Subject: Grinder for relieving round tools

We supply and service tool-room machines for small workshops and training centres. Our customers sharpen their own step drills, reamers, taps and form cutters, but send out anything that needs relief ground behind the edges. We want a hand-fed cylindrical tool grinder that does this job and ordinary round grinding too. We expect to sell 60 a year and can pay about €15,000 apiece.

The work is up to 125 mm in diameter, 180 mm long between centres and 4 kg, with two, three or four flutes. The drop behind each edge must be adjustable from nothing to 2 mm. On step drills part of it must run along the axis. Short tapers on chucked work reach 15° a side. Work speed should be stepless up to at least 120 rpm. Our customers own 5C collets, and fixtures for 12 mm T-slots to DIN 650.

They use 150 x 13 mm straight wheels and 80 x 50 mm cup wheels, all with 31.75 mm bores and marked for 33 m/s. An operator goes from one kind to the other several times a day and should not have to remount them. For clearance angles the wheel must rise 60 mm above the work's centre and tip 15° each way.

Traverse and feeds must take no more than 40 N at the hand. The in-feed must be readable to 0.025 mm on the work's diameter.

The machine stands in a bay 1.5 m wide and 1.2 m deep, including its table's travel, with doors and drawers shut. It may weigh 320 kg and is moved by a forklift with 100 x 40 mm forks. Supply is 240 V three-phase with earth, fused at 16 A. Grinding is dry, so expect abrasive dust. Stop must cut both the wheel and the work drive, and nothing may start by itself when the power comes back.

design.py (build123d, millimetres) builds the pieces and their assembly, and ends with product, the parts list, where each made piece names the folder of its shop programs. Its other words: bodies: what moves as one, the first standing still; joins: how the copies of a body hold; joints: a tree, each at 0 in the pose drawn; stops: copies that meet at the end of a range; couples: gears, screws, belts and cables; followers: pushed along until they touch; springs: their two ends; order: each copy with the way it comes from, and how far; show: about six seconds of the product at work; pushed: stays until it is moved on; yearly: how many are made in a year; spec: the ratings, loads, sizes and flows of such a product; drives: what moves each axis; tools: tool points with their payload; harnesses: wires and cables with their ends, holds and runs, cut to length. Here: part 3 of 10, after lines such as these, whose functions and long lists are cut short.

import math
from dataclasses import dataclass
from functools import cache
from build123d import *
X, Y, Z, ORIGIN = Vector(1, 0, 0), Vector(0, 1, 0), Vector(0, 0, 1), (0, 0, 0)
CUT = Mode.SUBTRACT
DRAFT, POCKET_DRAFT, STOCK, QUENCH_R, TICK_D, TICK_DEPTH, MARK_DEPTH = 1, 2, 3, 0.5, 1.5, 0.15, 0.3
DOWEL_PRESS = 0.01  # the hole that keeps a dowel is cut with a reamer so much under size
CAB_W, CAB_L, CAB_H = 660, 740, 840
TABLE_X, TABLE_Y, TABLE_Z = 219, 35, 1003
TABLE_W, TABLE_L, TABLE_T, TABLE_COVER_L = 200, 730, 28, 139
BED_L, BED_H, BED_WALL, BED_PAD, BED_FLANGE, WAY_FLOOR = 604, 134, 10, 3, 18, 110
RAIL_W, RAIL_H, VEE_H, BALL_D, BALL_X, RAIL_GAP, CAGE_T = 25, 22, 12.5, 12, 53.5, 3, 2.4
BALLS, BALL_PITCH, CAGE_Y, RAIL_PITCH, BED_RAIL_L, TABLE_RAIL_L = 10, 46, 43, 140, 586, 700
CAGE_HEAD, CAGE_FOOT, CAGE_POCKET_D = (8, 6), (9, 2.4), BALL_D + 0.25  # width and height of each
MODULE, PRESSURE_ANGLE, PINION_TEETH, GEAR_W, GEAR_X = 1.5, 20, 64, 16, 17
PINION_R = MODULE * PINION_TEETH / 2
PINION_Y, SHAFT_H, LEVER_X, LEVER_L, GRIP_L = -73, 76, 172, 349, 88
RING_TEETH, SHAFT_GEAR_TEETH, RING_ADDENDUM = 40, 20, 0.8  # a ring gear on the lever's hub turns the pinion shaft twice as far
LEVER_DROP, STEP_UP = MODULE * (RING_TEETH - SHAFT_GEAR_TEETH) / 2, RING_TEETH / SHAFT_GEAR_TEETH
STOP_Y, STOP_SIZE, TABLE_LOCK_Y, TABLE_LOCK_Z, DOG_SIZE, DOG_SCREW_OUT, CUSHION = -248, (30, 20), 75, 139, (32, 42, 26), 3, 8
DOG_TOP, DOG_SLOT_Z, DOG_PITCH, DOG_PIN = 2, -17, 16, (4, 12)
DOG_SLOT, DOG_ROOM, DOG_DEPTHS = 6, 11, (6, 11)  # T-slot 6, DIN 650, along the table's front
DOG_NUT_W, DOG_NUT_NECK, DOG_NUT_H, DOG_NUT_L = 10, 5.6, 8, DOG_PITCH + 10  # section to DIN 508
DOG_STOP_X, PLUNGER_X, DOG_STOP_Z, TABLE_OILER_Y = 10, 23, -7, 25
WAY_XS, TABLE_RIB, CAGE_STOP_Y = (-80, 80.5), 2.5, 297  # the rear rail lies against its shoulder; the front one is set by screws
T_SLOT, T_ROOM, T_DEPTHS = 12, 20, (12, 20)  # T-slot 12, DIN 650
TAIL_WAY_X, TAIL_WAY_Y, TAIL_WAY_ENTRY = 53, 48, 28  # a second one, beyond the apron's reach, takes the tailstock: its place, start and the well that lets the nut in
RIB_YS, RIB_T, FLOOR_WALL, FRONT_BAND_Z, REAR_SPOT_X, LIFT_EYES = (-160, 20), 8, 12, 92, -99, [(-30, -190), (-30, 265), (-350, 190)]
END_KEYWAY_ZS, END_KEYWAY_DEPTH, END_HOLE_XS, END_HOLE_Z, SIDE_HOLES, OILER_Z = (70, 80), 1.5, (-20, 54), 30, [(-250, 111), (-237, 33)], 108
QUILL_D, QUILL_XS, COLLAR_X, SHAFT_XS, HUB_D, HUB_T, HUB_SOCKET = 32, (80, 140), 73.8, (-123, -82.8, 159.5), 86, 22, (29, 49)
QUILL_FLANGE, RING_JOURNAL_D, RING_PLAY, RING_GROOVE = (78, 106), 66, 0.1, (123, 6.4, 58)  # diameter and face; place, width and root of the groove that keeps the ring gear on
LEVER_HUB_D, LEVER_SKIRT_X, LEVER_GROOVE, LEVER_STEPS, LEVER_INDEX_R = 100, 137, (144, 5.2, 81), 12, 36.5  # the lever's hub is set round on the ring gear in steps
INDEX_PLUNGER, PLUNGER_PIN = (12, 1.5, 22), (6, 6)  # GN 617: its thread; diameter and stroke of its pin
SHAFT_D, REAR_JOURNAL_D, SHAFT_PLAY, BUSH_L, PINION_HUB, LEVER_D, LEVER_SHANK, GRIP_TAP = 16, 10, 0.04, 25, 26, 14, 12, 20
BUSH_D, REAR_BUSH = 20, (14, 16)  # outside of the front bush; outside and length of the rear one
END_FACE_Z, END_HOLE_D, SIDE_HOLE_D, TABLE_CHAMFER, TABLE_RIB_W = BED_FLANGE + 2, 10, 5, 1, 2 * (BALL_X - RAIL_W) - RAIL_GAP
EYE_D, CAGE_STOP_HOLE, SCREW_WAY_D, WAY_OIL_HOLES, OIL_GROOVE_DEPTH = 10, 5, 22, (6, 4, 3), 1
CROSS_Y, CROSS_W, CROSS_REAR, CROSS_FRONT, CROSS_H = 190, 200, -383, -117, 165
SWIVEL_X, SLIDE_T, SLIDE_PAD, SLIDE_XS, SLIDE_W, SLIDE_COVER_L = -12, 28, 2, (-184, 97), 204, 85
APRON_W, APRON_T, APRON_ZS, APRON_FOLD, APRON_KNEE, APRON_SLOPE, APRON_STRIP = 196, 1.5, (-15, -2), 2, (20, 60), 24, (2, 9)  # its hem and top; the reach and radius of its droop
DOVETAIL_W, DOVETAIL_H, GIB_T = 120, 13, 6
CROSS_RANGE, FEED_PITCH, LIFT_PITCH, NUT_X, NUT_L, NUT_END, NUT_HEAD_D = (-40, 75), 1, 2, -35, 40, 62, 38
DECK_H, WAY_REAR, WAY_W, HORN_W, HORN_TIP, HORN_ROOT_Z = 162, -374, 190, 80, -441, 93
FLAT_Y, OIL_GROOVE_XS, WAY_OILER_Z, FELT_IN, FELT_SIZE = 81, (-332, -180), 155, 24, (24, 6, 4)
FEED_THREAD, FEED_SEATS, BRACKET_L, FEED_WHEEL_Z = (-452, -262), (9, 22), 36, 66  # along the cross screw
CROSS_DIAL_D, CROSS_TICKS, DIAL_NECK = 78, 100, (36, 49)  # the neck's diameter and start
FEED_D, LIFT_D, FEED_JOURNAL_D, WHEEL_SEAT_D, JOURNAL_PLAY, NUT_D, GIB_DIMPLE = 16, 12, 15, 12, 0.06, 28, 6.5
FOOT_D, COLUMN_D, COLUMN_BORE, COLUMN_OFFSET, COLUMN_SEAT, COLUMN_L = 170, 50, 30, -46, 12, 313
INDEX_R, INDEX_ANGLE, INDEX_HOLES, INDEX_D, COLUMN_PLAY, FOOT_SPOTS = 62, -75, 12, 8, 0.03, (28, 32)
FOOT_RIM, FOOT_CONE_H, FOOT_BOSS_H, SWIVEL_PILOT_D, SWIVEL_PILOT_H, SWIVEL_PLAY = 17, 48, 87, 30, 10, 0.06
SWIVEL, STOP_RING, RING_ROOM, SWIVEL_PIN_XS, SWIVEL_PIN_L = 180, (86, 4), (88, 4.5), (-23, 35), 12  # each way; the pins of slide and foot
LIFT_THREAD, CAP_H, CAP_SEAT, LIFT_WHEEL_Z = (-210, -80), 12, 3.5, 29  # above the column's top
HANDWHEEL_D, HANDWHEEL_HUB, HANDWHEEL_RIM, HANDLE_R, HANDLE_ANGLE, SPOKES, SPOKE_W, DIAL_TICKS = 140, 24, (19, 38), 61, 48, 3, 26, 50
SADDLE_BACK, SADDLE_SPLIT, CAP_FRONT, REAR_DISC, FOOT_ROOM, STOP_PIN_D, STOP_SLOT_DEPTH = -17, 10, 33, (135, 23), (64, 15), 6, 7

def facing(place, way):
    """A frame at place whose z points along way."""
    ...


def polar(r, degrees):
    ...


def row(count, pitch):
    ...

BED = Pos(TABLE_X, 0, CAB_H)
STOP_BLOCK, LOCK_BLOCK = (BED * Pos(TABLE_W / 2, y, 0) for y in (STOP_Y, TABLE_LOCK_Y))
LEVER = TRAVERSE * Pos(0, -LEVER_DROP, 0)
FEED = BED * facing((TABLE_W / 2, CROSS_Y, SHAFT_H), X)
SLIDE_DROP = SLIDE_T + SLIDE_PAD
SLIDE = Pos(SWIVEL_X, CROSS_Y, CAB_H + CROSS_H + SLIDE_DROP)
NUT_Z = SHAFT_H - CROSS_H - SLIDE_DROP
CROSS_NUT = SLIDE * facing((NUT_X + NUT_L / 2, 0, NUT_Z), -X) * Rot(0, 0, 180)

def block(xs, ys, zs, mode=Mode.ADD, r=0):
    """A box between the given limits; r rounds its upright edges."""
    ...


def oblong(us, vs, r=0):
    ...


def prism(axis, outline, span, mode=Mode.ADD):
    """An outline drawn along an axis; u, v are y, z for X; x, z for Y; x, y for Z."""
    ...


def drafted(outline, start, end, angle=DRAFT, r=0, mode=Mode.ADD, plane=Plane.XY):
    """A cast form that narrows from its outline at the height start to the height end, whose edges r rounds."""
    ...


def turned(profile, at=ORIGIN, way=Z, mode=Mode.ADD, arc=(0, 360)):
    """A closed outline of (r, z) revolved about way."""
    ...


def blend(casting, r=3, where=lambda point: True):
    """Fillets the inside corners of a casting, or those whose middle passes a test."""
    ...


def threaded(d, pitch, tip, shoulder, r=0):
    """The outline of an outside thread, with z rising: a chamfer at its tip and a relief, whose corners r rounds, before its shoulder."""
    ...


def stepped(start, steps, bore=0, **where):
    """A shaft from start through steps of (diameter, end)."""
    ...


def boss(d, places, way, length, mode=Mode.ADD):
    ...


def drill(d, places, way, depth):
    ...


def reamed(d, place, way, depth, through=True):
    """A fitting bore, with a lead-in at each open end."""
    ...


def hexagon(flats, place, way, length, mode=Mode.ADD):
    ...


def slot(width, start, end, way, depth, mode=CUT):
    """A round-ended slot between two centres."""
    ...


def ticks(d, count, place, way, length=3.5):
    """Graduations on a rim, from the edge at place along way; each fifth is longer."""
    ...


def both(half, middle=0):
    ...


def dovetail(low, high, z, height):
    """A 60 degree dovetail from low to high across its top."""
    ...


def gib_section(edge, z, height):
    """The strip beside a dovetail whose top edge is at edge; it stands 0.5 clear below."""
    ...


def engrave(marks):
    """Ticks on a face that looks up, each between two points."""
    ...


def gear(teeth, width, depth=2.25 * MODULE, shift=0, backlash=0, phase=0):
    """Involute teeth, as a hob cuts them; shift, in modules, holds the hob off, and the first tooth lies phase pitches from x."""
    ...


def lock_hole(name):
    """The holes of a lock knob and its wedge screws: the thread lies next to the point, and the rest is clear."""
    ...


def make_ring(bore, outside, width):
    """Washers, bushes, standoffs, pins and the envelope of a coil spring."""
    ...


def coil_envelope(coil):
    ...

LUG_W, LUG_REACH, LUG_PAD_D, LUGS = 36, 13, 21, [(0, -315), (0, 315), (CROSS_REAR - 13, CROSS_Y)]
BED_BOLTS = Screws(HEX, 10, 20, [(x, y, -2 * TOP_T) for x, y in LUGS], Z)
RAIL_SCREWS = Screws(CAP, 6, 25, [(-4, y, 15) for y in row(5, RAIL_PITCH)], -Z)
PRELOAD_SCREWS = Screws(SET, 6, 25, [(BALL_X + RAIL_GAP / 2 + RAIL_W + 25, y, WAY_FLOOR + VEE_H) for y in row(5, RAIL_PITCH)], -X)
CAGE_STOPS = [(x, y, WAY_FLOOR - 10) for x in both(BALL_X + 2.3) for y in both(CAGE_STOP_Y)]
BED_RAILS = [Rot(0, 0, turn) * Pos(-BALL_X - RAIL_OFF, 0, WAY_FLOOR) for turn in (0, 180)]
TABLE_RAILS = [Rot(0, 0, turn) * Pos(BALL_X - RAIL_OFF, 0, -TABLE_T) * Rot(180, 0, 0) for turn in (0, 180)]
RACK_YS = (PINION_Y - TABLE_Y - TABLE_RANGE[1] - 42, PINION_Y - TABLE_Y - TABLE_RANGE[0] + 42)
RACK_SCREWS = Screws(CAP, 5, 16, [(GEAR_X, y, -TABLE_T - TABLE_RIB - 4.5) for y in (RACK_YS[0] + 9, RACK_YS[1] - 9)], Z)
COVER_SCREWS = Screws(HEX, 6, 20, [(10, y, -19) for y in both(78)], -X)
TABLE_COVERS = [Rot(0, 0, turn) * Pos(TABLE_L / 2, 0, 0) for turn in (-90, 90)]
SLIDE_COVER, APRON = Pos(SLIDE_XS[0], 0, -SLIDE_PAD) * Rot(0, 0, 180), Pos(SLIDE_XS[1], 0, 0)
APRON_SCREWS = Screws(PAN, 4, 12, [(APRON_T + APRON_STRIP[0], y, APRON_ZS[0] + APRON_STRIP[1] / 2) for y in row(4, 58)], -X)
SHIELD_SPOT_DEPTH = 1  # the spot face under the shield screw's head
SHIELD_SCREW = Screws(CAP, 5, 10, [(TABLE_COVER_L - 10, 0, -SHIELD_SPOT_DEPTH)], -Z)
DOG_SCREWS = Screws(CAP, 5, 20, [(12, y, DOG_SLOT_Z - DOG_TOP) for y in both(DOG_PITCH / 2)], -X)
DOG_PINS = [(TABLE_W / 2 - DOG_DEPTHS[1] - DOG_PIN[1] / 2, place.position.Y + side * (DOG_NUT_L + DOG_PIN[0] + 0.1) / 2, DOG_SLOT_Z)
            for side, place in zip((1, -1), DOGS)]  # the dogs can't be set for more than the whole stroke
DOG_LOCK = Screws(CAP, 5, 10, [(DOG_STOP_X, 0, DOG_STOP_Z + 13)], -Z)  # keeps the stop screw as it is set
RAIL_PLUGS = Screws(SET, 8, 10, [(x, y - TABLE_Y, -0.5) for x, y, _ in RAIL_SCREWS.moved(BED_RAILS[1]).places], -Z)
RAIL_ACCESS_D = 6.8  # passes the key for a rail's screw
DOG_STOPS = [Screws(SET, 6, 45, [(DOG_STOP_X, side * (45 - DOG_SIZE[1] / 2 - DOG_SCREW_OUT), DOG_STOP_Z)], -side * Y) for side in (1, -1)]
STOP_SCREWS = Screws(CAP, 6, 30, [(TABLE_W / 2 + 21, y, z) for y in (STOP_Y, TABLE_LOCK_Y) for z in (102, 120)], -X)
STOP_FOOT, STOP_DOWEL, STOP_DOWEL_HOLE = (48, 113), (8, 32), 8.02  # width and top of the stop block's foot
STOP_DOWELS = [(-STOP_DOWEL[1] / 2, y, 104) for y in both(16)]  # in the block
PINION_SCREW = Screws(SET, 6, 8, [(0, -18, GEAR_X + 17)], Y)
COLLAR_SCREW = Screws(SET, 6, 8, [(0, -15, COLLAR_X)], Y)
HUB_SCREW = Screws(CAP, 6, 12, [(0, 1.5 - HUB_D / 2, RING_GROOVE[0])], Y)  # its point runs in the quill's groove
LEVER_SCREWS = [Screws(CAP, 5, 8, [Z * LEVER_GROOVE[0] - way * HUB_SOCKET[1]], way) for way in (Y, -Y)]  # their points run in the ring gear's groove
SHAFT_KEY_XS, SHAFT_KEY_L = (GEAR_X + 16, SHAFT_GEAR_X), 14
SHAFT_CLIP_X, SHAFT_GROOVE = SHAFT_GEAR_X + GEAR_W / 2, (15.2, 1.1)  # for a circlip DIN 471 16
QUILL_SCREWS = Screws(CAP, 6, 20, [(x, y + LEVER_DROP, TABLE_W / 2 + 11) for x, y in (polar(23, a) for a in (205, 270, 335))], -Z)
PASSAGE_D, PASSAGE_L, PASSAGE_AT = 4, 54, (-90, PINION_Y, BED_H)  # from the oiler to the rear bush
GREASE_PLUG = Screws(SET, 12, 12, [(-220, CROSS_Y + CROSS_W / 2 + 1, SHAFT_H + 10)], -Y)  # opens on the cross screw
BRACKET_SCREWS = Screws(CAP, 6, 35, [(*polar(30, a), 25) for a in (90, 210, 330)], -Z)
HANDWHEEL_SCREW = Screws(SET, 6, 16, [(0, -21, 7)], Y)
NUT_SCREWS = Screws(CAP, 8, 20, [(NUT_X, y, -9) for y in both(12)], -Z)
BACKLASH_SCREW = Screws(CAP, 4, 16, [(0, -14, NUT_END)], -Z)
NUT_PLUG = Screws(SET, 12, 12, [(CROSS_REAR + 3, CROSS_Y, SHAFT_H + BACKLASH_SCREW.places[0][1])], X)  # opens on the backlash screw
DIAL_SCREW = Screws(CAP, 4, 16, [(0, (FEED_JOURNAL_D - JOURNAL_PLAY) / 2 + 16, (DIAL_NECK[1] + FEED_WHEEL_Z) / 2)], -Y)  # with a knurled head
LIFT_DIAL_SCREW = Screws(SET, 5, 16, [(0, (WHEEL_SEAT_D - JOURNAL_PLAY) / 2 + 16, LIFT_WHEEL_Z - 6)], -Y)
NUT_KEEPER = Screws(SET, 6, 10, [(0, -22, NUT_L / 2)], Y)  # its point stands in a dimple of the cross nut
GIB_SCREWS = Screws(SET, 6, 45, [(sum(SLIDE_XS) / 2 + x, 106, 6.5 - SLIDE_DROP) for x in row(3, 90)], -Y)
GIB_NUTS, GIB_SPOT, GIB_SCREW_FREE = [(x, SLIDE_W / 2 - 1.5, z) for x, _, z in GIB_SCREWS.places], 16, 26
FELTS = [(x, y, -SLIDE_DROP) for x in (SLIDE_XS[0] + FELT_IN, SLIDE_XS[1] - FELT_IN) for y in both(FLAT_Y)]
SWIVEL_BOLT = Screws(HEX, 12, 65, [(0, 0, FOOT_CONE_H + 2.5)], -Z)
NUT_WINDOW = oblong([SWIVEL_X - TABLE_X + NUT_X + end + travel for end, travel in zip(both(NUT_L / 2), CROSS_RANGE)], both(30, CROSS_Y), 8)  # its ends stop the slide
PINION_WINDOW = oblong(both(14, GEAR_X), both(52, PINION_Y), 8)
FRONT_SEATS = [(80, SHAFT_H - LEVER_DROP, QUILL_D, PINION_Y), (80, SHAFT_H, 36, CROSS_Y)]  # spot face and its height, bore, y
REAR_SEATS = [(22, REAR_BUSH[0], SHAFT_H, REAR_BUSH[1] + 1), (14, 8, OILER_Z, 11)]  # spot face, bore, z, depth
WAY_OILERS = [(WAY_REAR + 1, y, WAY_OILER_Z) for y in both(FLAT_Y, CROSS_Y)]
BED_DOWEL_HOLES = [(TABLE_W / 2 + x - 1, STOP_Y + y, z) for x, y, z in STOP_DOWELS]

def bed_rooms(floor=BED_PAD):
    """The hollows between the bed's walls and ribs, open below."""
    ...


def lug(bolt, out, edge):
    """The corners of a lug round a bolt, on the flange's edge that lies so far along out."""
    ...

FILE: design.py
def bed_casting():
    side, end, way = TABLE_W / 2, BED_L / 2, WAY_XS[1] - STOCK
    (near, far), wall, flange = both(CROSS_W / 2 + 1, CROSS_Y), end + 4.5, end + 9
    flat, tail, rear, pad = WAY_W / 2, DOVETAIL_W / 2 + STOCK, CROSS_REAR - 4, LUG_PAD_D / 2
    half_way = [(flat + 2.5, DECK_H - 1), (flat + 2.5, DECK_H), (flat, DECK_H, 2), (flat - 0.2, CROSS_H + STOCK), (tail, CROSS_H + STOCK, 3), (tail - 0.3, CROSS_H + DOVETAIL_H + STOCK)]
    with BuildPart() as casting:
        drafted([(CROSS_REAR, near), (CROSS_FRONT + 3, near, 5), (CROSS_FRONT + 3, far, 5), (CROSS_REAR, far)], BED_PAD, DECK_H)  # the arm under the cross slide
        prism("Y", [(CROSS_REAR, BED_PAD), (WAY_REAR, DECK_H), (CROSS_REAR, DECK_H)], (near, far), CUT)
        fillet(casting.faces().sort_by(Axis.X)[0].edges().sort_by(Axis.Z)[1:3], 5)
        drafted([(-side - 2, -wall, 4), (side + 4.5, -wall, 4), (side + 4.5, wall, 4), (-side - 2, wall, 4), (-side - 2, far, 5), (CROSS_FRONT - 30, far),
                 (CROSS_FRONT - 30, near), (-side - 2, near, 10)], BED_PAD, BED_H + STOCK)
        drafted([(-side - 8, -flange, 10), *lug(LUGS[0], -Y, flange), (side + 10, -flange, 10), (side + 10, flange, 10), *lug(LUGS[1], Y, flange), (-side - 8, flange, 8), (-side - 8, far + 5, 4),
                 (rear, far + 5, 8), *lug(LUGS[2], -X, -rear), (rear, near - 5, 8), (-side - 8, near - 5, 6)], BED_PAD, BED_FLANGE, r=2)
        blend(casting, 2, lambda point: point.Z < SHAFT_H)
        prism("Y", [(-way, BED_H + STOCK), (1 - way, WAY_FLOOR + STOCK, 4), (way - 1, WAY_FLOOR + STOCK, 4), (way, BED_H + STOCK)], both(BED_L), CUT)
        add(bed_rooms(), mode=CUT)
        blend(casting, 2)
        prism("Y", [(WAY_REAR, DECK_H), (HORN_TIP, DECK_H), (HORN_TIP + 14, 120, 55), (WAY_REAR, HORN_ROOT_Z)], both(HORN_W / 2, CROSS_Y))  # horn under the slide's overhang
        blend(casting, 5)
        with BuildPart():  # the cross way
            prism("X", [(CROSS_Y + hand * y, *rest) for hand in (1, -1) for y, *rest in half_way[::hand]], (WAY_REAR, CROSS_FRONT))
            drafted(oblong((WAY_REAR, CROSS_FRONT), both(flat + 3, CROSS_Y), 5), DECK_H, half_way[-1][1], mode=Mode.INTERSECT)
        prism("Y", [(WAY_REAR - 6, DECK_H), (WAY_REAR, DECK_H, 3), (WAY_REAR + 6 * math.tan(math.radians(DRAFT)), DECK_H + 6), (WAY_REAR + 6, DECK_H - 6)], both(HORN_W / 2, CROSS_Y))  # fillet on the horn
        for x, y in LUGS:  # the bed stands on three pads
            turned([(0, -1), (pad + 2.2, -1), (pad + 2.2, 0), (pad, 0, 2), (pad - 0.3, BED_PAD + STOCK), (0, BED_PAD + STOCK)], (x, y, BED_PAD), -Z)
    return casting.part


def cross_way_cuts():
    """The two sections, of y and z, whose removal leaves the dovetail and its flats."""
    (low, _), *_, (high, top) = dovetail(*both(DOVETAIL_W / 2), CROSS_H, DOVETAIL_H)
    half = [(-CROSS_W / 2, CROSS_H), (low, CROSS_H), (high + math.tan(math.radians(30)), top - 1), (high + math.tan(math.radians(30)), top + STOCK), (-CROSS_W / 2, top + STOCK)]
    return [[(CROSS_Y + side * y, z) for y, z in half] for side in (-1, 1)]


def oil_groove(y):
    return oblong((OIL_GROOVE_XS[0] - 4, OIL_GROOVE_XS[1]), both(2.5, y), 2)

def make_bed():
    side, end, top = TABLE_W / 2, BED_L / 2, CROSS_H + DOVETAIL_H
    with BuildPart() as bed:
        add(bed_casting())
        block(both(BED_L), both(BED_L), (0, top), Mode.INTERSECT)
        block((CROSS_FRONT + 1, TABLE_W), both(BED_L), (BED_H, top), CUT)
        block(WAY_XS, both(BED_L), (WAY_FLOOR, top), CUT)
        block((side, TABLE_W), both(BED_L), (FRONT_BAND_Z, top), CUT)
        for way in (-1, 1):
            block(both(side + 10), (way * end, way * BED_L), (END_FACE_Z, top), CUT)
        for section in cross_way_cuts():
            prism("X", section, (CROSS_REAR, -side), CUT)
        prism("Z", NUT_WINDOW, (BED_H, top), CUT)
        prism("Z", PINION_WINDOW, (WAY_FLOOR - FLOOR_WALL, top), CUT)
        block(both(TABLE_W), (-end, END_KEYWAY_DEPTH - end), END_KEYWAY_ZS, CUT)  # keyway and holes for an end attachment
        drill(END_HOLE_D, [(x, -end, END_HOLE_Z) for x in END_HOLE_XS], Y, 2 * BED_WALL)
        drill(SIDE_HOLE_D, [(REAR_SPOT_X + 3, y, z) for y, z in SIDE_HOLES], -X, BED_WALL)
        for spot, z, bore, y in FRONT_SEATS:
            drill(spot, [(side, y, z)], X, BED_WALL)
            drill(bore, [(side, y, SHAFT_H)], -X, 2 * BED_WALL)
        drill(SCREW_WAY_D, [(0, CROSS_Y, SHAFT_H)], -X, -CROSS_FRONT)  # passes the cross screw
        for spot, bore, z, depth in REAR_SEATS:
            drill(spot, [(REAR_SPOT_X, PINION_Y, z)], -X, BED_WALL)
            drill(bore, [(REAR_SPOT_X, PINION_Y, z)], X, depth)
        drill(PASSAGE_D, [PASSAGE_AT], -Z, PASSAGE_L)
        for x, y, z in WAY_OILERS:  # from each ball oiler to the groove in its flat
            drill(WAY_OIL_HOLES[0], [(x + 7, y, z)], -X, BED_WALL)
            drill(WAY_OIL_HOLES[1], [(x, y, z)], X, OIL_GROOVE_XS[0] + 3 - x)
            drill(WAY_OIL_HOLES[2], [(OIL_GROOVE_XS[0], y, z)], Z, CROSS_H - z)
            prism("Z", oil_groove(y), (CROSS_H - OIL_GROOVE_DEPTH, CROSS_H), CUT)
        drill(EYE_D, [(x, y, top) for x, y in LIFT_EYES], -Z, top - SHAFT_H)  # M10 for eye bolts
        drill(CAGE_STOP_HOLE, CAGE_STOPS, Z, BED_WALL)
        drill(STOP_DOWEL[0] - DOWEL_PRESS, BED_DOWEL_HOLES, X, STOP_DOWEL[1])
        for rail in BED_RAILS:
            RAIL_SCREWS.moved(rail).tap()
        BRACKET_SCREWS.moved(BED.inverse() * FEED).tap()
        QUILL_SCREWS.moved(BED.inverse() * LEVER).tap()
        for screws in (STOP_SCREWS, PRELOAD_SCREWS, GREASE_PLUG):
            screws.tap()
        drill(NUT_PLUG.d, [Vector(NUT_PLUG.places[0]) - X * STOCK], X, 3 * BED_WALL)
        BED_BOLTS.tap(BED_FLANGE)
    return bed.part


VEE_ROOT = (RAIL_W + RAIL_GAP) / 2 - BALL_D / math.sqrt(2)
VEE_RELIEF_D, VEE_RELIEF_X = 2.5, VEE_ROOT + 0.5


def ball_rail(length):
    """A hardened way with a 90 degree vee for the balls, relieved at its root for the grinding wheel."""
    edge = RAIL_W / 2
    deep = edge - VEE_ROOT
    with BuildPart() as rail:
        prism("Y", [(-edge, 0, -0.5), (edge, 0), (edge, VEE_H - deep), (VEE_ROOT, VEE_H), (edge, VEE_H + deep), (edge, RAIL_H), (-edge, RAIL_H, -0.5)], both(length / 2))
        slot(VEE_RELIEF_D, (VEE_RELIEF_X, -length / 2, VEE_H), (edge, -length / 2, VEE_H), Y, length)
        RAIL_SCREWS.clear(sink=RAIL_H, corner=QUENCH_R)
    return rail.part


def make_bed_rail():
    return ball_rail(BED_RAIL_L)


def make_table_rail():
    return ball_rail(TABLE_RAIL_L)


CAGE_L, CAGE_SOLE = BALLS * BALL_PITCH - 24, 0.05 - VEE_H
CAGE_RELIEFS = [((side * CAGE_T / 2, side * BALL_D), both(CAGE_L), (low, -CAGE_HEAD[1] / 2)) for side, low in ((-1, -RAIL_H), (1, CAGE_SOLE + CAGE_FOOT[1]))]


def make_ball_cage():
    """The balls drop into pockets in its head, which hold them on both sides; it stands on its foot when the table is off."""
    width, height = CAGE_HEAD
    with BuildPart() as cage:
        block(both(width / 2), both(CAGE_L / 2), (CAGE_SOLE, height / 2))
        block((0, CAGE_FOOT[0]), both(CAGE_L / 2), (CAGE_SOLE, CAGE_SOLE + CAGE_FOOT[1]))
        for relief in CAGE_RELIEFS:
            block(*relief, CUT)
        drill(CAGE_POCKET_D, [(0, y, -CAGE_POCKET_D / 2) for y in row(BALLS, BALL_PITCH)], Z, BALL_D)
    return cage.part


TABLE_OILERS = [(x, TABLE_OILER_Y, 0) for x in both(BALL_X)]  # each drips on a ball cage
T_SLOTS = [(0, -TABLE_L / 2), (TAIL_WAY_X, TAIL_WAY_Y)]


def make_table():
    """It is lifted by eye bolts in its T-slot. Once the ways are preloaded, the front bed rail is tightened through its five plugged holes."""
    front = TABLE_W / 2
    with BuildPart() as table:
        block(both(TABLE_W / 2), both(TABLE_L / 2), (-TABLE_T, 0))
        chamfer(table.edges().filter_by(Axis.Y).group_by(Axis.Z)[-1], TABLE_CHAMFER)
        block(both(TABLE_RIB_W / 2), both(TABLE_L / 2), (-TABLE_T - TABLE_RIB, -TABLE_T))  # both rails lie against this rib
        for x, start in T_SLOTS:
            block(both(T_SLOT / 2, x), (start, TABLE_L / 2), (-T_DEPTHS[0], 0), CUT)
            block(both(T_ROOM / 2, x), (start, TABLE_L / 2), (-T_DEPTHS[1], -T_DEPTHS[0]), CUT)
        drill(TAIL_WAY_ENTRY, [(*T_SLOTS[1], 0)], -Z, T_DEPTHS[1])
        for rail in TABLE_RAILS:
            RAIL_SCREWS.moved(rail).tap()
        for cover in TABLE_COVERS:
            COVER_SCREWS.moved(cover).tap()
        block((front - DOG_DEPTHS[0], front), both(TABLE_L / 2), both(DOG_SLOT / 2, DOG_SLOT_Z), CUT)
        block([front - depth for depth in DOG_DEPTHS], both(TABLE_L / 2), both(DOG_ROOM / 2, DOG_SLOT_Z), CUT)
        drill(DOG_PIN[0], DOG_PINS, X, DOG_PIN[1])
        RAIL_PLUGS.moved(Pos(0, 0, 0.5)).tap(2.5)
        drill(RAIL_ACCESS_D, RAIL_PLUGS.places, -Z, TABLE_T)
        RACK_SCREWS.tap()
        drill(WAY_OIL_HOLES[0], TABLE_OILERS, -Z, TABLE_T)
    return table.part


COVER_H, COVER_WALL, COVER_FLANGE, WELL_L, WELL_W, WELL_DEPTH = 26, 6, 10, 40, 62, 21
COVER_SEATS, COVER_SEAT_R = [((COVER_FLANGE, COVER_FLANGE + 12), both(15, y), (-COVER_H, -COVER_WALL - 3)) for _, y, _ in COVER_SCREWS.places], 3.5  # under the screws' heads


def cover_casting(length, width):
    """A hood that reaches along +x from a slide's end, with a thick wall for its screws. It is parted under its roof."""
    outline = [(-STOCK - 6, -width / 2), (length, -width / 2, 5), (length, width / 2, 5), (-STOCK - 6, width / 2)]
    with BuildPart() as hood:
        drafted(outline, -COVER_WALL, 0, r=4)
        drafted(outline, -COVER_WALL, -COVER_H)
        prism("Y", [(0.5 - STOCK, 0), (-STOCK, -COVER_WALL), (0.5 - STOCK, -COVER_H), (-length, -COVER_H), (-length, 0)], both(width), CUT)
        drafted(oblong((COVER_FLANGE + 1.5, length - COVER_WALL), both(width / 2 - COVER_WALL), 5), -COVER_H, -COVER_WALL, POCKET_DRAFT, 3, CUT)
    return hood.part


def machine_cover():
    block((-2 * STOCK, 0), both(SLIDE_W), both(COVER_H), CUT)
    for seat in COVER_SEATS:
        block(*seat, CUT, COVER_SEAT_R)
    COVER_SCREWS.clear()


def cover_well():
    """The well through which T-nuts enter."""
    with BuildPart() as well:
        drafted(oblong((-WELL_L, WELL_L), both(WELL_W / 2), 8), 0, -WELL_DEPTH, POCKET_DRAFT, 3)
    return well.part


def table_cover_casting():
    with BuildPart() as casting:
        add(cover_casting(TABLE_COVER_L, TABLE_W))
        drafted(oblong((0, WELL_L + COVER_WALL), both(WELL_W / 2 + COVER_WALL), 10), -1, -COVER_H, POCKET_DRAFT)
        add(cover_well(), mode=CUT)
        drafted(oblong((TABLE_COVER_L - 18, TABLE_COVER_L - 2), both(8), 6), -4, -COVER_H + 4, POCKET_DRAFT, 3)
        blend(casting, 2)
    return casting.part


def make_table_cover():
    with BuildPart() as cover:
        add(table_cover_casting())
        machine_cover()
        drill(SHIELD_SCREW.counterbore, SHIELD_SCREW.places, Z, SHIELD_SPOT_DEPTH)
        SHIELD_SCREW.tap()
    return cover.part


def slide_cover_casting():
    half, roof = DOVETAIL_W / 2 + 8, DOVETAIL_H + 2 - SLIDE_T
    with BuildPart() as casting:
        add(cover_casting(SLIDE_COVER_L, SLIDE_W))
        prism("X", [(-half, -COVER_H), (1 - half, roof, 3), (half - 1, roof, 3), (half, -COVER_H)], (-STOCK, SLIDE_COVER_L), CUT)  # clears the dovetail
    return casting.part


def make_slide_cover():
    with BuildPart() as cover:
        add(slide_cover_casting())
        machine_cover()
    return cover.part


RACK_LINE, BACKLASH = SHAFT_H + PINION_R + CAB_H - TABLE_Z, 0.08
RACK_GAPS = [y for k in range(-PINION_TEETH, PINION_TEETH) if RACK_YS[0] + 18 < (y := PINION_Y - TABLE_Y + k * math.pi * MODULE) < RACK_YS[1] - 18]


def make_rack():
    half, flank = (math.pi * MODULE / 2 + BACKLASH) / 2, math.tan(math.radians(PRESSURE_ANGLE))
    mouth, root = half + MODULE * flank, half - 1.25 * MODULE * flank
    with BuildPart() as rack:
        block(both(GEAR_W / 2, GEAR_X), RACK_YS, (RACK_LINE - MODULE, -TABLE_T - TABLE_RIB))
        with BuildSketch(Plane.YZ.offset(GEAR_X)):
            with Locations(*[(y, RACK_LINE) for y in RACK_GAPS]):
                Polygon((-mouth, -MODULE), (mouth, -MODULE), (root, 1.25 * MODULE), (-root, 1.25 * MODULE), align=None)
        extrude(amount=GEAR_W, both=True, mode=CUT)
        RACK_SCREWS.clear(sink=6)
    return rack.part


KEY_W, KEYWAY_TOP, KEY_SEAT = 5, 10.3, 5  # DIN 6885 on a 16 shaft, from the axis
COLLAR_FLAT = both(SHAFT_D / 2), (-SHAFT_D / 2, 1 - SHAFT_D / 2), both(5, COLLAR_X)


def make_pinion():
    with BuildPart() as pinion:
        gear(PINION_TEETH, GEAR_W)
        turned([(0, 0), (18, 0), (18, PINION_HUB, -1), (0, PINION_HUB)])
        reamed(SHAFT_D, (0, 0, -GEAR_W / 2), Z, PINION_HUB + GEAR_W / 2)
        block(both(KEY_W / 2), (-KEYWAY_TOP, 0), (-GEAR_W, PINION_HUB), CUT)
        PINION_SCREW.moved(Pos(0, 0, -GEAR_X)).tap()
    return pinion.part


def make_pinion_shaft():
    (rear, shoulder, front), (root, width) = SHAFT_XS, SHAFT_GROOVE
    r, journal = (SHAFT_D - SHAFT_PLAY) / 2, (REAR_JOURNAL_D - SHAFT_PLAY) / 2
    with BuildPart() as shaft:
        turned([(0, rear), (journal, rear, -1), (journal, shoulder), (r, shoulder, -1), (r, front, -0.5), (0, front)])
        turned(oblong((root / 2, SHAFT_D), (SHAFT_CLIP_X, SHAFT_CLIP_X + width)), mode=CUT)
        block(*COLLAR_FLAT, CUT)
        for middle in SHAFT_KEY_XS:
            slot(KEY_W, *[(0, -KEY_SEAT, z) for z in both((SHAFT_KEY_L - KEY_W) / 2, middle)], -Y, KEY_W)
    return shaft.part


def make_circlip():  # DIN 471 16
    with BuildPart() as clip:
        boss(18.6, [(0, -0.5, 0)], Z, 1)
        block(both(4.5), (7, 11.3), (0, 1), r=1.5)
        drill(SHAFT_GROOVE[0], [ORIGIN], Z, 1)
        block(both(0.6), (0, 12), (0, 1), CUT)
        drill(1.7, [(x, 9.4, 0) for x in both(2.5)], Z, 1)
    return clip.part


def make_shaft_gear():
    with BuildPart() as pinion:
        gear(SHAFT_GEAR_TEETH, GEAR_W)
        reamed(SHAFT_D, (0, 0, -GEAR_W / 2), Z, GEAR_W)
        block(both(KEY_W / 2), (-KEYWAY_TOP, 0), both(GEAR_W), CUT)
    return pinion.part


def make_shaft_quill():
    """From the lever's axis. The ring gear turns on its outside; the pinion shaft runs through it off centre, between the collar and the shaft gear."""
    (inner, outer), face, (flange, shoulder), (middle, width, root) = QUILL_XS, TABLE_W / 2, QUILL_FLANGE, RING_GROOVE
    r, pilot, (near, far) = (RING_JOURNAL_D - RING_PLAY) / 2, (QUILL_D - JOURNAL_PLAY) / 2, both(width / 2, middle)
    with BuildPart() as quill:
        turned([(0, face), (flange / 2, face), (flange / 2, shoulder, -0.5), (r, shoulder), (r, near), (root / 2, near), (root / 2, far), (r, far), (r, outer, -1), (0, outer)])
        turned([(0, inner), (pilot, inner, -0.5), (pilot, face), (0, face)], Y * LEVER_DROP)
        stepped(inner, [(SHAFT_D + 1, outer - BUSH_L), (BUSH_D, outer)], at=Y * LEVER_DROP, mode=CUT)
        QUILL_SCREWS.clear(sink=outer - face)
    return quill.part


RING_XS = (QUILL_FLANGE[1] + 0.1, QUILL_XS[1] + 0.5, LEVER_X - HUB_T / 2 - 0.5)  # its back, the start of its teeth, and its face
RING_SHOULDER = LEVER_SKIRT_X - 0.5


def make_ring_gear():
    (back, teeth, face), r, shift = RING_XS, RING_JOURNAL_D / 2, 1.25 - RING_ADDENDUM
    with BuildPart() as gaps:
        gear(RING_TEETH, face - teeth, (RING_ADDENDUM + 1.25) * MODULE, shift, 2 * shift * MODULE * math.tan(math.radians(PRESSURE_ANGLE)) - BACKLASH)
    with BuildPart() as ring:
        turned([(r, back, -0.5), (HUB_D / 2 - 1, back, -1), (HUB_D / 2 - 1, RING_SHOULDER - 1), (HUB_D / 2, RING_SHOULDER), (HUB_D / 2, face, -0.5), (0, face), (0, teeth), (r, teeth)])
        turned(oblong((LEVER_GROOVE[2] / 2, HUB_D), both(LEVER_GROOVE[1] / 2, LEVER_GROOVE[0])), mode=CUT)
        add(Pos(0, 0, (teeth + face) / 2) * gaps.part, mode=CUT)
        drill(PLUNGER_PIN[0], [(*polar(LEVER_INDEX_R, 360 * k / LEVER_STEPS), face) for k in range(LEVER_STEPS)], -Z, PLUNGER_PIN[1] + 1)
        HUB_SCREW.tap()
        drill(HUB_SCREW.counterbore, HUB_SCREW.places, -Y, STOCK)
    return ring.part


def make_collar():
    with BuildPart() as collar:
        turned(oblong((SHAFT_D / 2, 15), both(6), -0.5))
        drill(COLLAR_SCREW.d, [ORIGIN], -Y, 15)
    return collar.part


def make_lever_hub():
    """With its plunger drawn it turns on the ring gear, so that the lever is brought level wherever the table stands."""
    (floor, flat), r, bore, skirt = HUB_SOCKET, LEVER_HUB_D / 2, (HUB_D + RING_PLAY) / 2, LEVER_SKIRT_X - LEVER_X
    with BuildPart() as hub:
        turned([(0, -HUB_T / 2), (bore, -HUB_T / 2), (bore, skirt, -0.5), (r, skirt, -0.5), (r, HUB_T / 2, -1), (0, HUB_T / 2)])
        block((-HUB_D, -flat), both(HUB_D), both(HUB_D), CUT)
        drill(LEVER_SHANK, [(-floor, 0, 0)], -X, HUB_D)
        drill(INDEX_PLUNGER[0], [(LEVER_INDEX_R, 0, HUB_T / 2)], -Z, HUB_T)
        for screw in (screw.moved(Pos(0, 0, -LEVER_X)) for screw in LEVER_SCREWS):
            screw.tap()
            drill(screw.counterbore, screw.places, -screw.way, STOCK)
    return hub.part


def make_plunger_body():
    d, _, length = INDEX_PLUNGER
    with BuildPart() as body:
        stepped(-length, [(d, 0)])
        hexagon(14, ORIGIN, Z, 6)
        Hole(PLUNGER_PIN[0] / 2 + 0.02)
    return body.part


def make_plunger_pin():
    r, tip = (PLUNGER_PIN[0] - SHAFT_PLAY) / 2, -INDEX_PLUNGER[2] - PLUNGER_PIN[1]
    with BuildPart() as pin:
        turned([(0, tip), (r, tip, -0.5), (r, 6), (7, 6), (7, 18, 3), (12.5, 21, 1), (12.5, 26, 3), (0, 26)])
    return pin.part


GRIP_THREAD = (LEVER_L - GRIP_L + 17, LEVER_L - GRIP_L)  # tip and shoulder


def make_traverse_lever():
    start, shoulder, shank = HUB_SOCKET[0] + 1, HUB_SOCKET[1], LEVER_SHANK / 2 + 0.02
    with BuildPart() as lever:
        turned([(0, start), (shank, start, -0.5), (shank, shoulder), (LEVER_D / 2, shoulder), (LEVER_D / 2, GRIP_THREAD[1]), *threaded(10, 1.5, *GRIP_THREAD), (0, GRIP_THREAD[0])])
    return lever.part


def make_grip():
    with BuildPart() as grip:
        turned([(0, 0), (9, 0, 2), (9.5, GRIP_L, 5), (0, GRIP_L)])
        drill(10, [ORIGIN], Z, GRIP_TAP)
    return grip.part


PLUNGER_D, PLUNGER_STEM, PLUNGER_PLAY, DOG_WALL, PLUNGER_GROOVE = 10, 5, 0.1, 4, (4, 0.8)  # groove for DIN 6799 4
PLUNGER_CLIP_ZS = (-DOG_WALL - 0.7, -DOG_WALL - 0.7 + PLUNGER_GROOVE[1])
PLUNGER_COIL = {"wire": 0.8, "outer": 9.6, "active_coils": 10, "free_length": 36, "fitted_length": 28}  # 5 N, and 10 N at the dead stop
PLUNGER_SEATS = [facing(Vector(PLUNGER_X, 0, DOG_STOP_Z) + stop.way * (DOG_WALL - DOG_SIZE[1] / 2), stop.way) for stop in DOG_STOPS]


def dog(stop, seat):
    """It is clamped anywhere along the table's front slot. Its sprung plunger cushions the end of the table's stroke, and its screw is the dead stop."""
    width, length, height = DOG_SIZE
    with BuildPart() as body:
        block((0, width), both(length / 2), (-height, 0), r=2)
        DOG_SCREWS.clear(sink=width)
        stop.tap()
        DOG_LOCK.tap()
        stepped(-DOG_WALL, [(PLUNGER_STEM + 2 * PLUNGER_PLAY, 0), (PLUNGER_D, length)], at=seat.position, way=stop.way, mode=CUT)
    return body.part


def make_right_dog():
    return dog(DOG_STOPS[0], PLUNGER_SEATS[0])


def make_left_dog():
    return dog(DOG_STOPS[1], PLUNGER_SEATS[1])


DOG_NUT_STEPS = [((side * DOG_NUT_NECK / 2, side * DOG_NUT_W), both(DOG_NUT_L), (0, DOG_NUT_H / 2)) for side in (-1, 1)]


def make_dog_nut():
    """One T-nut takes both screws of a dog."""
    with BuildPart() as nut:
        Box(DOG_NUT_W, DOG_NUT_L, DOG_NUT_H)
        for step in DOG_NUT_STEPS:
            block(*step, CUT)
        with GridLocations(0, DOG_PITCH, 1, 2):
            Hole(DOG_SCREWS.d / 2)
    return nut.part


def make_plunger():
    """From the floor of its bore."""
    stem, root, head, (near, far) = PLUNGER_STEM / 2, PLUNGER_GROOVE[0] / 2, (PLUNGER_D - PLUNGER_PLAY) / 2, PLUNGER_CLIP_ZS
    seat, nose = PLUNGER_COIL["fitted_length"], DOG_SIZE[1] - DOG_WALL + DOG_SCREW_OUT + CUSHION
    with BuildPart() as plunger:
        turned([(0, near - 2), (stem, near - 2, -0.5), (stem, near), (root, near), (root, far), (stem, far), (stem, CUSHION + 1), (3.25, CUSHION + 1), (3.25, seat), (head, seat),
                (head, nose, 2), (0, nose)])
    return plunger.part


def make_plunger_spring():
    return coil_envelope(PLUNGER_COIL)


STOP_TOP = TABLE_Z - CAB_H + DOG_TOP - 1
STOP_RELIEF = (-1, 1), both(STOP_SIZE[1]), (BED_H - 2, CROSS_H + DOG_TOP)  # clears the table's side


def seat_on_bed():
    """The relief and screw holes of a block that rises from the bed's front, beside the table."""
    block(*STOP_RELIEF, CUT)
    STOP_SCREWS.moved(STOP_BLOCK.inverse() * BED).clear(sink=STOP_SIZE[0])


def make_stop_block():
    """Two dowels in its foot take the dogs' blows."""
    foot, stem, shoulder = STOP_FOOT[0] / 2, STOP_SIZE[1] / 2, STOP_FOOT[1]
    half = [(foot, FRONT_BAND_Z, 2), (foot, shoulder, 4), (stem, shoulder, 6.5), (stem, STOP_TOP, 2)]
    with BuildPart() as stop:
        prism("X", [*half, *[(-y, *rest) for y, *rest in reversed(half)]], (0, STOP_SIZE[0]))
        seat_on_bed()
        drill(STOP_DOWEL_HOLE, STOP_DOWELS, X, STOP_DOWEL[1] + STOP_SIZE[0])
    return stop.part


def make_lock_block():
    """It carries the table lock, beyond the dogs' reach."""
    with BuildPart() as lock:
        block((0, STOP_SIZE[0]), both(STOP_SIZE[1] / 2), (FRONT_BAND_Z, STOP_TOP), r=2)
        seat_on_bed()
        lock_hole("table lock")
    return lock.part


def make_oiler():
    with BuildPart() as oiler:
        turned([(0, -7), (4.01, -7), (4.01, 0), (5.5, 0), (5.5, 3), (2.5, 4), (2.5, 7), (3.3, 9), (2, 12), (0, 12)])
    return oiler.part


def make_passage_plug():
    r = PASSAGE_D / 2 + 0.015
    with BuildPart() as plug:
        turned([(0, -6.5), (r, -6.5, -0.4), (r, -0.5), (1.5, -0.5), (1.5, -6), (0, -6)])
    return plug.part


def make_ball_oiler():  # DIN 3410 F
    with BuildPart() as oiler:
        turned([(1, -7), (3.01, -7, -0.4), (3.01, 0), (1.5, 0), (1.5, -0.5), (0, -0.2), (0, -3), (1, -3)])
    return oiler.part


# ---------------------------------------------------------------- cross slide and feed
SLIDE_WAY = dovetail(-DOVETAIL_W / 2 - 0.6, DOVETAIL_W / 2 + GIB_T + 1, -SLIDE_DROP, DOVETAIL_H + 1)
INDEX_PLACES = [(*polar(INDEX_R, INDEX_ANGLE + 360 * k / INDEX_HOLES), 0) for k in range(INDEX_HOLES)]
SWIVEL_PINS = [(x, 0, z) for x, z in zip(SWIVEL_PIN_XS, (STOP_RING[1] - SWIVEL_PIN_L, RING_ROOM[1] - STOP_RING[1]))]  # their lower ends
SLIDE_INDEX = [(FOOT_D / 2 + x, 0, 0) for x in (0.5, 4.5)]


def cross_slide_casting():
    pad = FOOT_D / 2 + 6
    with BuildPart() as casting:
        drafted(oblong((SLIDE_XS[0] - 4, SLIDE_XS[1] + 4), both(SLIDE_W / 2), 4), -SLIDE_DROP - STOCK, -SLIDE_PAD, r=3)
        drafted(oblong((COLUMN_OFFSET + 4 - pad, pad), both(pad), pad - 1), -SLIDE_PAD, STOCK, POCKET_DRAFT)
        turned([(0, 0), (SWIVEL_PILOT_D / 2 + 5, 0), (SWIVEL_PILOT_D / 2 + STOCK, SWIVEL_PILOT_H + STOCK, 2), (0, SWIVEL_PILOT_H + STOCK)])
        blend(casting, 2)
    return casting.part

def make_cross_slide():
    length, width, thickness = FELT_SIZE
    with BuildPart() as slide:
        add(cross_slide_casting())
        block(SLIDE_XS, both(SLIDE_W), (-SLIDE_DROP, 0), Mode.INTERSECT)
        boss(SWIVEL_PILOT_D - SWIVEL_PLAY, [ORIGIN], Z, SWIVEL_PILOT_H)
        prism("X", SLIDE_WAY, SLIDE_XS, CUT)
        drill(INDEX_D, INDEX_PLACES, -Z, 8)
        drill(STOP_PIN_D, SWIVEL_PINS[:1], Z, SWIVEL_PIN_L)
        engrave([SLIDE_INDEX])
        for x, y, z in FELTS:
            slot(width, *[(x, end, z) for end in both((length - width) / 2, y)], Z, thickness)
        COVER_SCREWS.moved(SLIDE_COVER).tap()
        APRON_SCREWS.moved(APRON).tap()
        NUT_SCREWS.clear(sink=9)
        GIB_SCREWS.tap()
        GIB_SCREWS.clear(depth=GIB_SCREW_FREE)
        drill(GIB_SPOT, GIB_NUTS, Y, STOCK)
        SWIVEL_BOLT.tap()
    return slide.part


def make_apron():
    """A flap of spark-proof sheet: it is folded over its strip, covers the front of the cross way, and trails on the table's edge."""
    (hem, top), (reach, radius), sole = APRON_ZS, APRON_KNEE, TABLE_Z - SLIDE.position.Z + 0.2
    lip = Vector(reach + (top - APRON_T - sole) / math.tan(math.radians(APRON_SLOPE)), sole)
    edge = lip + Vector(polar(APRON_T, 90 - APRON_SLOPE))
    with BuildPart() as apron:
        prism("Y", [(APRON_T, hem), (APRON_T, top - APRON_T, APRON_FOLD), (reach, top - APRON_T, radius), (lip.X, lip.Y), (edge.X, edge.Y),
                    (reach + APRON_T * math.tan(math.radians(APRON_SLOPE / 2)), top, radius + APRON_T), (0, top, APRON_FOLD + APRON_T), (0, hem)], both(APRON_W / 2))
        APRON_SCREWS.clear()
    return apron.part


def make_apron_strip():
    thickness, height = APRON_STRIP
    with BuildPart() as strip:
        prism("X", oblong(both(APRON_W / 2), (APRON_ZS[0], APRON_ZS[0] + height), 1), (APRON_T, APRON_T + thickness))
        APRON_SCREWS.clear()
    return strip.part


def make_way_felt():
    """Wipes and oils a flat of the cross way."""
    length, width, thickness = FELT_SIZE
    with BuildPart() as felt:
        slot(width, *[(0, end, 0) for end in both((length - width) / 2)], Z, thickness, Mode.ADD)
    return felt.part


def make_cross_gib():
    with BuildPart() as gib:
        prism("X", gib_section(DOVETAIL_W / 2, -SLIDE_DROP, DOVETAIL_H), (SLIDE_XS[0] + 2, SLIDE_XS[1] - 2))
        drill(GIB_DIMPLE, GIB_SCREWS.places, -Y, GIB_SCREWS.length)
    return gib.part


def make_nut_bracket():
    top = DOVETAIL_H + 1 - SLIDE_DROP
    with BuildPart() as bracket:
        prism("X", [(-22, top), (-22, NUT_Z - 22, 18), (22, NUT_Z - 22, 18), (22, top)], [NUT_X + x for x in both(NUT_L / 2)])
        drill(NUT_D, [(NUT_X - NUT_L / 2, 0, NUT_Z)], X, NUT_L)
        NUT_SCREWS.tap()
        NUT_KEEPER.moved(SLIDE.inverse() * CROSS_NUT).tap()
    return bracket.part


NUT_SEAT_D, NUT_SLIT, NUT_DIMPLE = NUT_D + 0.04, (both(NUT_HEAD_D), (-NUT_HEAD_D, 12), (NUT_END - 8, NUT_END - 6.5)), 6.1


def make_cross_nut():  # M16x1
    """A screw draws the slit in its head together, which takes up the backlash; it is set through the bed's rear wall."""
    with BuildPart() as nut:
        turned([(FEED_D / 2, 0), (NUT_SEAT_D / 2, 0, -1), (NUT_SEAT_D / 2, NUT_L), (NUT_HEAD_D / 2, NUT_L), (NUT_HEAD_D / 2, NUT_END, -0.5), (FEED_D / 2, NUT_END)])
        block(*NUT_SLIT, CUT)
        drill(NUT_DIMPLE, NUT_KEEPER.tips, -NUT_KEEPER.way, STOCK)
        BACKLASH_SCREW.tap(2)
        BACKLASH_SCREW.clear(depth=NUT_END - NUT_SLIT[2][0])
    return nut.part


JOURNAL_R, WHEEL_SEAT_R = (FEED_JOURNAL_D - JOURNAL_PLAY) / 2, (WHEEL_SEAT_D - JOURNAL_PLAY) / 2


def wheel_thread(seat):
    """Tip and shoulder of the M10 beyond a handwheel that sits at seat."""
    return seat + HANDWHEEL_HUB + 14, seat + HANDWHEEL_HUB - 4


def wheel_end(seat):
    """The outline of a feed screw's end, whose lock nut sets the end play."""
    tip, shoulder = wheel_thread(seat)
    return [(WHEEL_SEAT_R, shoulder, -0.5), *threaded(10, 1.5, tip, shoulder), (0, tip)]


def wheel_flat(seat):
    """The limits of the flat under a handwheel's set screw."""
    return both(6), (-7, -5), both(5, seat + HANDWHEEL_SCREW.places[0][2])


def make_cross_screw():  # M16x1
    tip, end = FEED_THREAD
    with BuildPart() as screw:
        turned([(0, tip), (FEED_D / 2, tip, -1.5), (FEED_D / 2, end), (6.5, end + 1.5), (6.5, -10, 2), (12, -10, -0.5), (12, 0), (JOURNAL_R, 0), (JOURNAL_R, FEED_WHEEL_Z - 1, -0.5), (WHEEL_SEAT_R, FEED_WHEEL_Z - 1),
                *wheel_end(FEED_WHEEL_Z)])
        block(*wheel_flat(FEED_WHEEL_Z), CUT)
    return screw.part


FELT_RING = (26, 36, 4)  # bore, outside, width
CAP_FELT_Z = CAP_SEAT + 9 - FELT_RING[2]


def make_screw_bracket():
    inner, outer = FEED_SEATS  # for two 51102
    _, felt, width = FELT_RING
    with BuildPart() as bracket:
        turned([(14, -5, -0.5), (17.98, -5, -1), (17.98, 0), (CROSS_DIAL_D / 2, 0, -0.5), (CROSS_DIAL_D / 2, BRACKET_L), (felt / 2, BRACKET_L), (felt / 2, BRACKET_L - width),
                (14, BRACKET_L - width, -0.5), (14, outer), (FEED_JOURNAL_D / 2, outer), (FEED_JOURNAL_D / 2, inner), (14, inner)])
        BRACKET_SCREWS.clear(sink=BRACKET_L)
        drill(TICK_D, [(0, (CROSS_DIAL_D + TICK_D) / 2 - TICK_DEPTH, BRACKET_L)], -Z, 5.5)  # index line
    return bracket.part


def make_felt_ring():
    """Keeps grit from the thrust bearing under the cross dial."""
    return make_ring(*FELT_RING)


def make_cap_felt():
    """Wipes the lift dial's underside, and stands clear of the bearing."""
    return make_ring(FELT_RING[0] + 2, *FELT_RING[1:])


def make_cross_dial():  # 0.01 mm a tick
    """Its thumb screw locks it to the cross screw, and frees it to be zeroed."""
    hub, face, r, (neck, back) = FEED_SEATS[1] + 9, BRACKET_L + 0.3, CROSS_DIAL_D / 2, DIAL_NECK
    with BuildPart() as dial:
        turned([(FEED_JOURNAL_D / 2, hub, -0.5), (FELT_RING[0] / 2, hub, -0.5), (FELT_RING[0] / 2, face), (r, face), (r, back, -1), (neck / 2, back), (neck / 2, FEED_WHEEL_Z, -0.5),
                (FEED_JOURNAL_D / 2, FEED_WHEEL_Z, -0.5)])
        ticks(CROSS_DIAL_D, CROSS_TICKS, (0, 0, face), Z)
        DIAL_SCREW.tap()
    return dial.part


def make_thumb_screw():  # DIN 653
    with BuildPart() as screw:
        turned([(0, -DIAL_SCREW.length), (DIAL_SCREW.d / 2, -DIAL_SCREW.length, -0.5), (DIAL_SCREW.d / 2, 0), (8, 0, -0.4), (8, 3.5, -0.4), (0, 3.5)])
    return screw.part


def make_lift_dial():  # 0.04 mm a tick
    face = CAP_SEAT + 9
    with BuildPart() as dial:
        turned([(WHEEL_SEAT_D / 2, face, -0.5), (COLUMN_D / 2, face), (COLUMN_D / 2, LIFT_WHEEL_Z, -1), (WHEEL_SEAT_D / 2, LIFT_WHEEL_Z, -0.5)])
        ticks(COLUMN_D, DIAL_TICKS, (0, 0, face), Z)
        LIFT_DIAL_SCREW.moved(Pos(0, 4, 0)).tap(7)
    return dial.part


HANDLE_AT, HANDLE_THREAD, HANDWHEEL_PARTING = (*polar(HANDLE_R, HANDLE_ANGLE), HANDWHEEL_RIM[1]), (-11, 0), 20


def handwheel_casting():
    """A dished wheel of three spokes, with stock on its rim and hub."""
    (low, high), r, middle = HANDWHEEL_RIM, HANDWHEEL_D / 2, HANDWHEEL_PARTING
    half = 180 / SPOKES
    corner = Vector(polar(50, half)) + Vector(polar(SPOKE_W / 2, half - 90))
    window = [(SPOKE_W / 2 / math.sin(math.radians(half)) + 9, 0, 12), (corner.X, -corner.Y, 5), (50, -15, 25), (50, 15, 25), (corner.X, corner.Y, 5)]
    with BuildPart() as casting:
        turned([(0, -2), (19.7, -2), (22, 13, 3), (52, 18.5), (54, low - 2), (r + 2, low - 2), (r + 2.5, middle), (r + 2, high + 2), (53.2, high + 2), (52, 26, 3), (21, 21, 3),
                (17, HANDWHEEL_HUB + 2), (0, HANDWHEEL_HUB + 2)])
        for k in range(SPOKES):
            between = Plane.XY.rotated((0, 0, HANDLE_ANGLE + (2 * k + 1) * half))
            for face in both(10, middle):
                drafted(window, face, middle, 3, mode=CUT, plane=between)
    return casting.part


def handwheel_outline():
    """What the lathe leaves of the casting lies inside this outline."""
    (low, high), r = HANDWHEEL_RIM, HANDWHEEL_D / 2
    return [(WHEEL_SEAT_D / 2, 0, -0.5), (44, 0), (44, low - 4), (53, low), (r, low, 2), (r, high, 2), (30, high), (30, HANDWHEEL_HUB), (WHEEL_SEAT_D / 2, HANDWHEEL_HUB, -0.5)]


def make_handwheel():
    with BuildPart() as wheel:
        add(handwheel_casting())
        turned(handwheel_outline(), mode=Mode.INTERSECT)
        drill(8, [HANDLE_AT], -Z, 13)
        HANDWHEEL_SCREW.moved(Pos(0, -2, 0)).tap()
    return wheel.part


def make_handle():
    with BuildPart() as handle:
        turned([(0, HANDLE_THREAD[0]), *threaded(8, 1.25, *HANDLE_THREAD), (8, 0), (8, 3), (4.7, 12.5, 30), (18, 68, 14), (0, 68)])
    return handle.part


# ---------------------------------------------------------------- column and wheelhead
INDEX_AT = (*polar(INDEX_R, INDEX_ANGLE), 34)


def column_foot_casting():
    r = FOOT_D / 2 + STOCK
    with BuildPart() as casting:
        turned([(0, -STOCK), (r, -STOCK), (r - 0.5, FOOT_RIM, 2), (46, FOOT_RIM + 1, 6), (26, FOOT_CONE_H + 1.5, 4), (0, FOOT_CONE_H + 1.5)])
        turned([(0, 10), (38, 10), (37.5, FOOT_RIM), (32.2, FOOT_RIM + 3, 4), (31, FOOT_BOSS_H + STOCK, 2), (0, FOOT_BOSS_H + STOCK)], (COLUMN_OFFSET, 0, 0))
        turned([(0, -22), (18, -22), (13.5, STOCK, 2), (0, STOCK)], INDEX_AT)
        drafted(oblong((-37, -21), (-39, -15), 4), FOOT_RIM, 72, r=2)
        blend(casting, 2)
    return casting.part
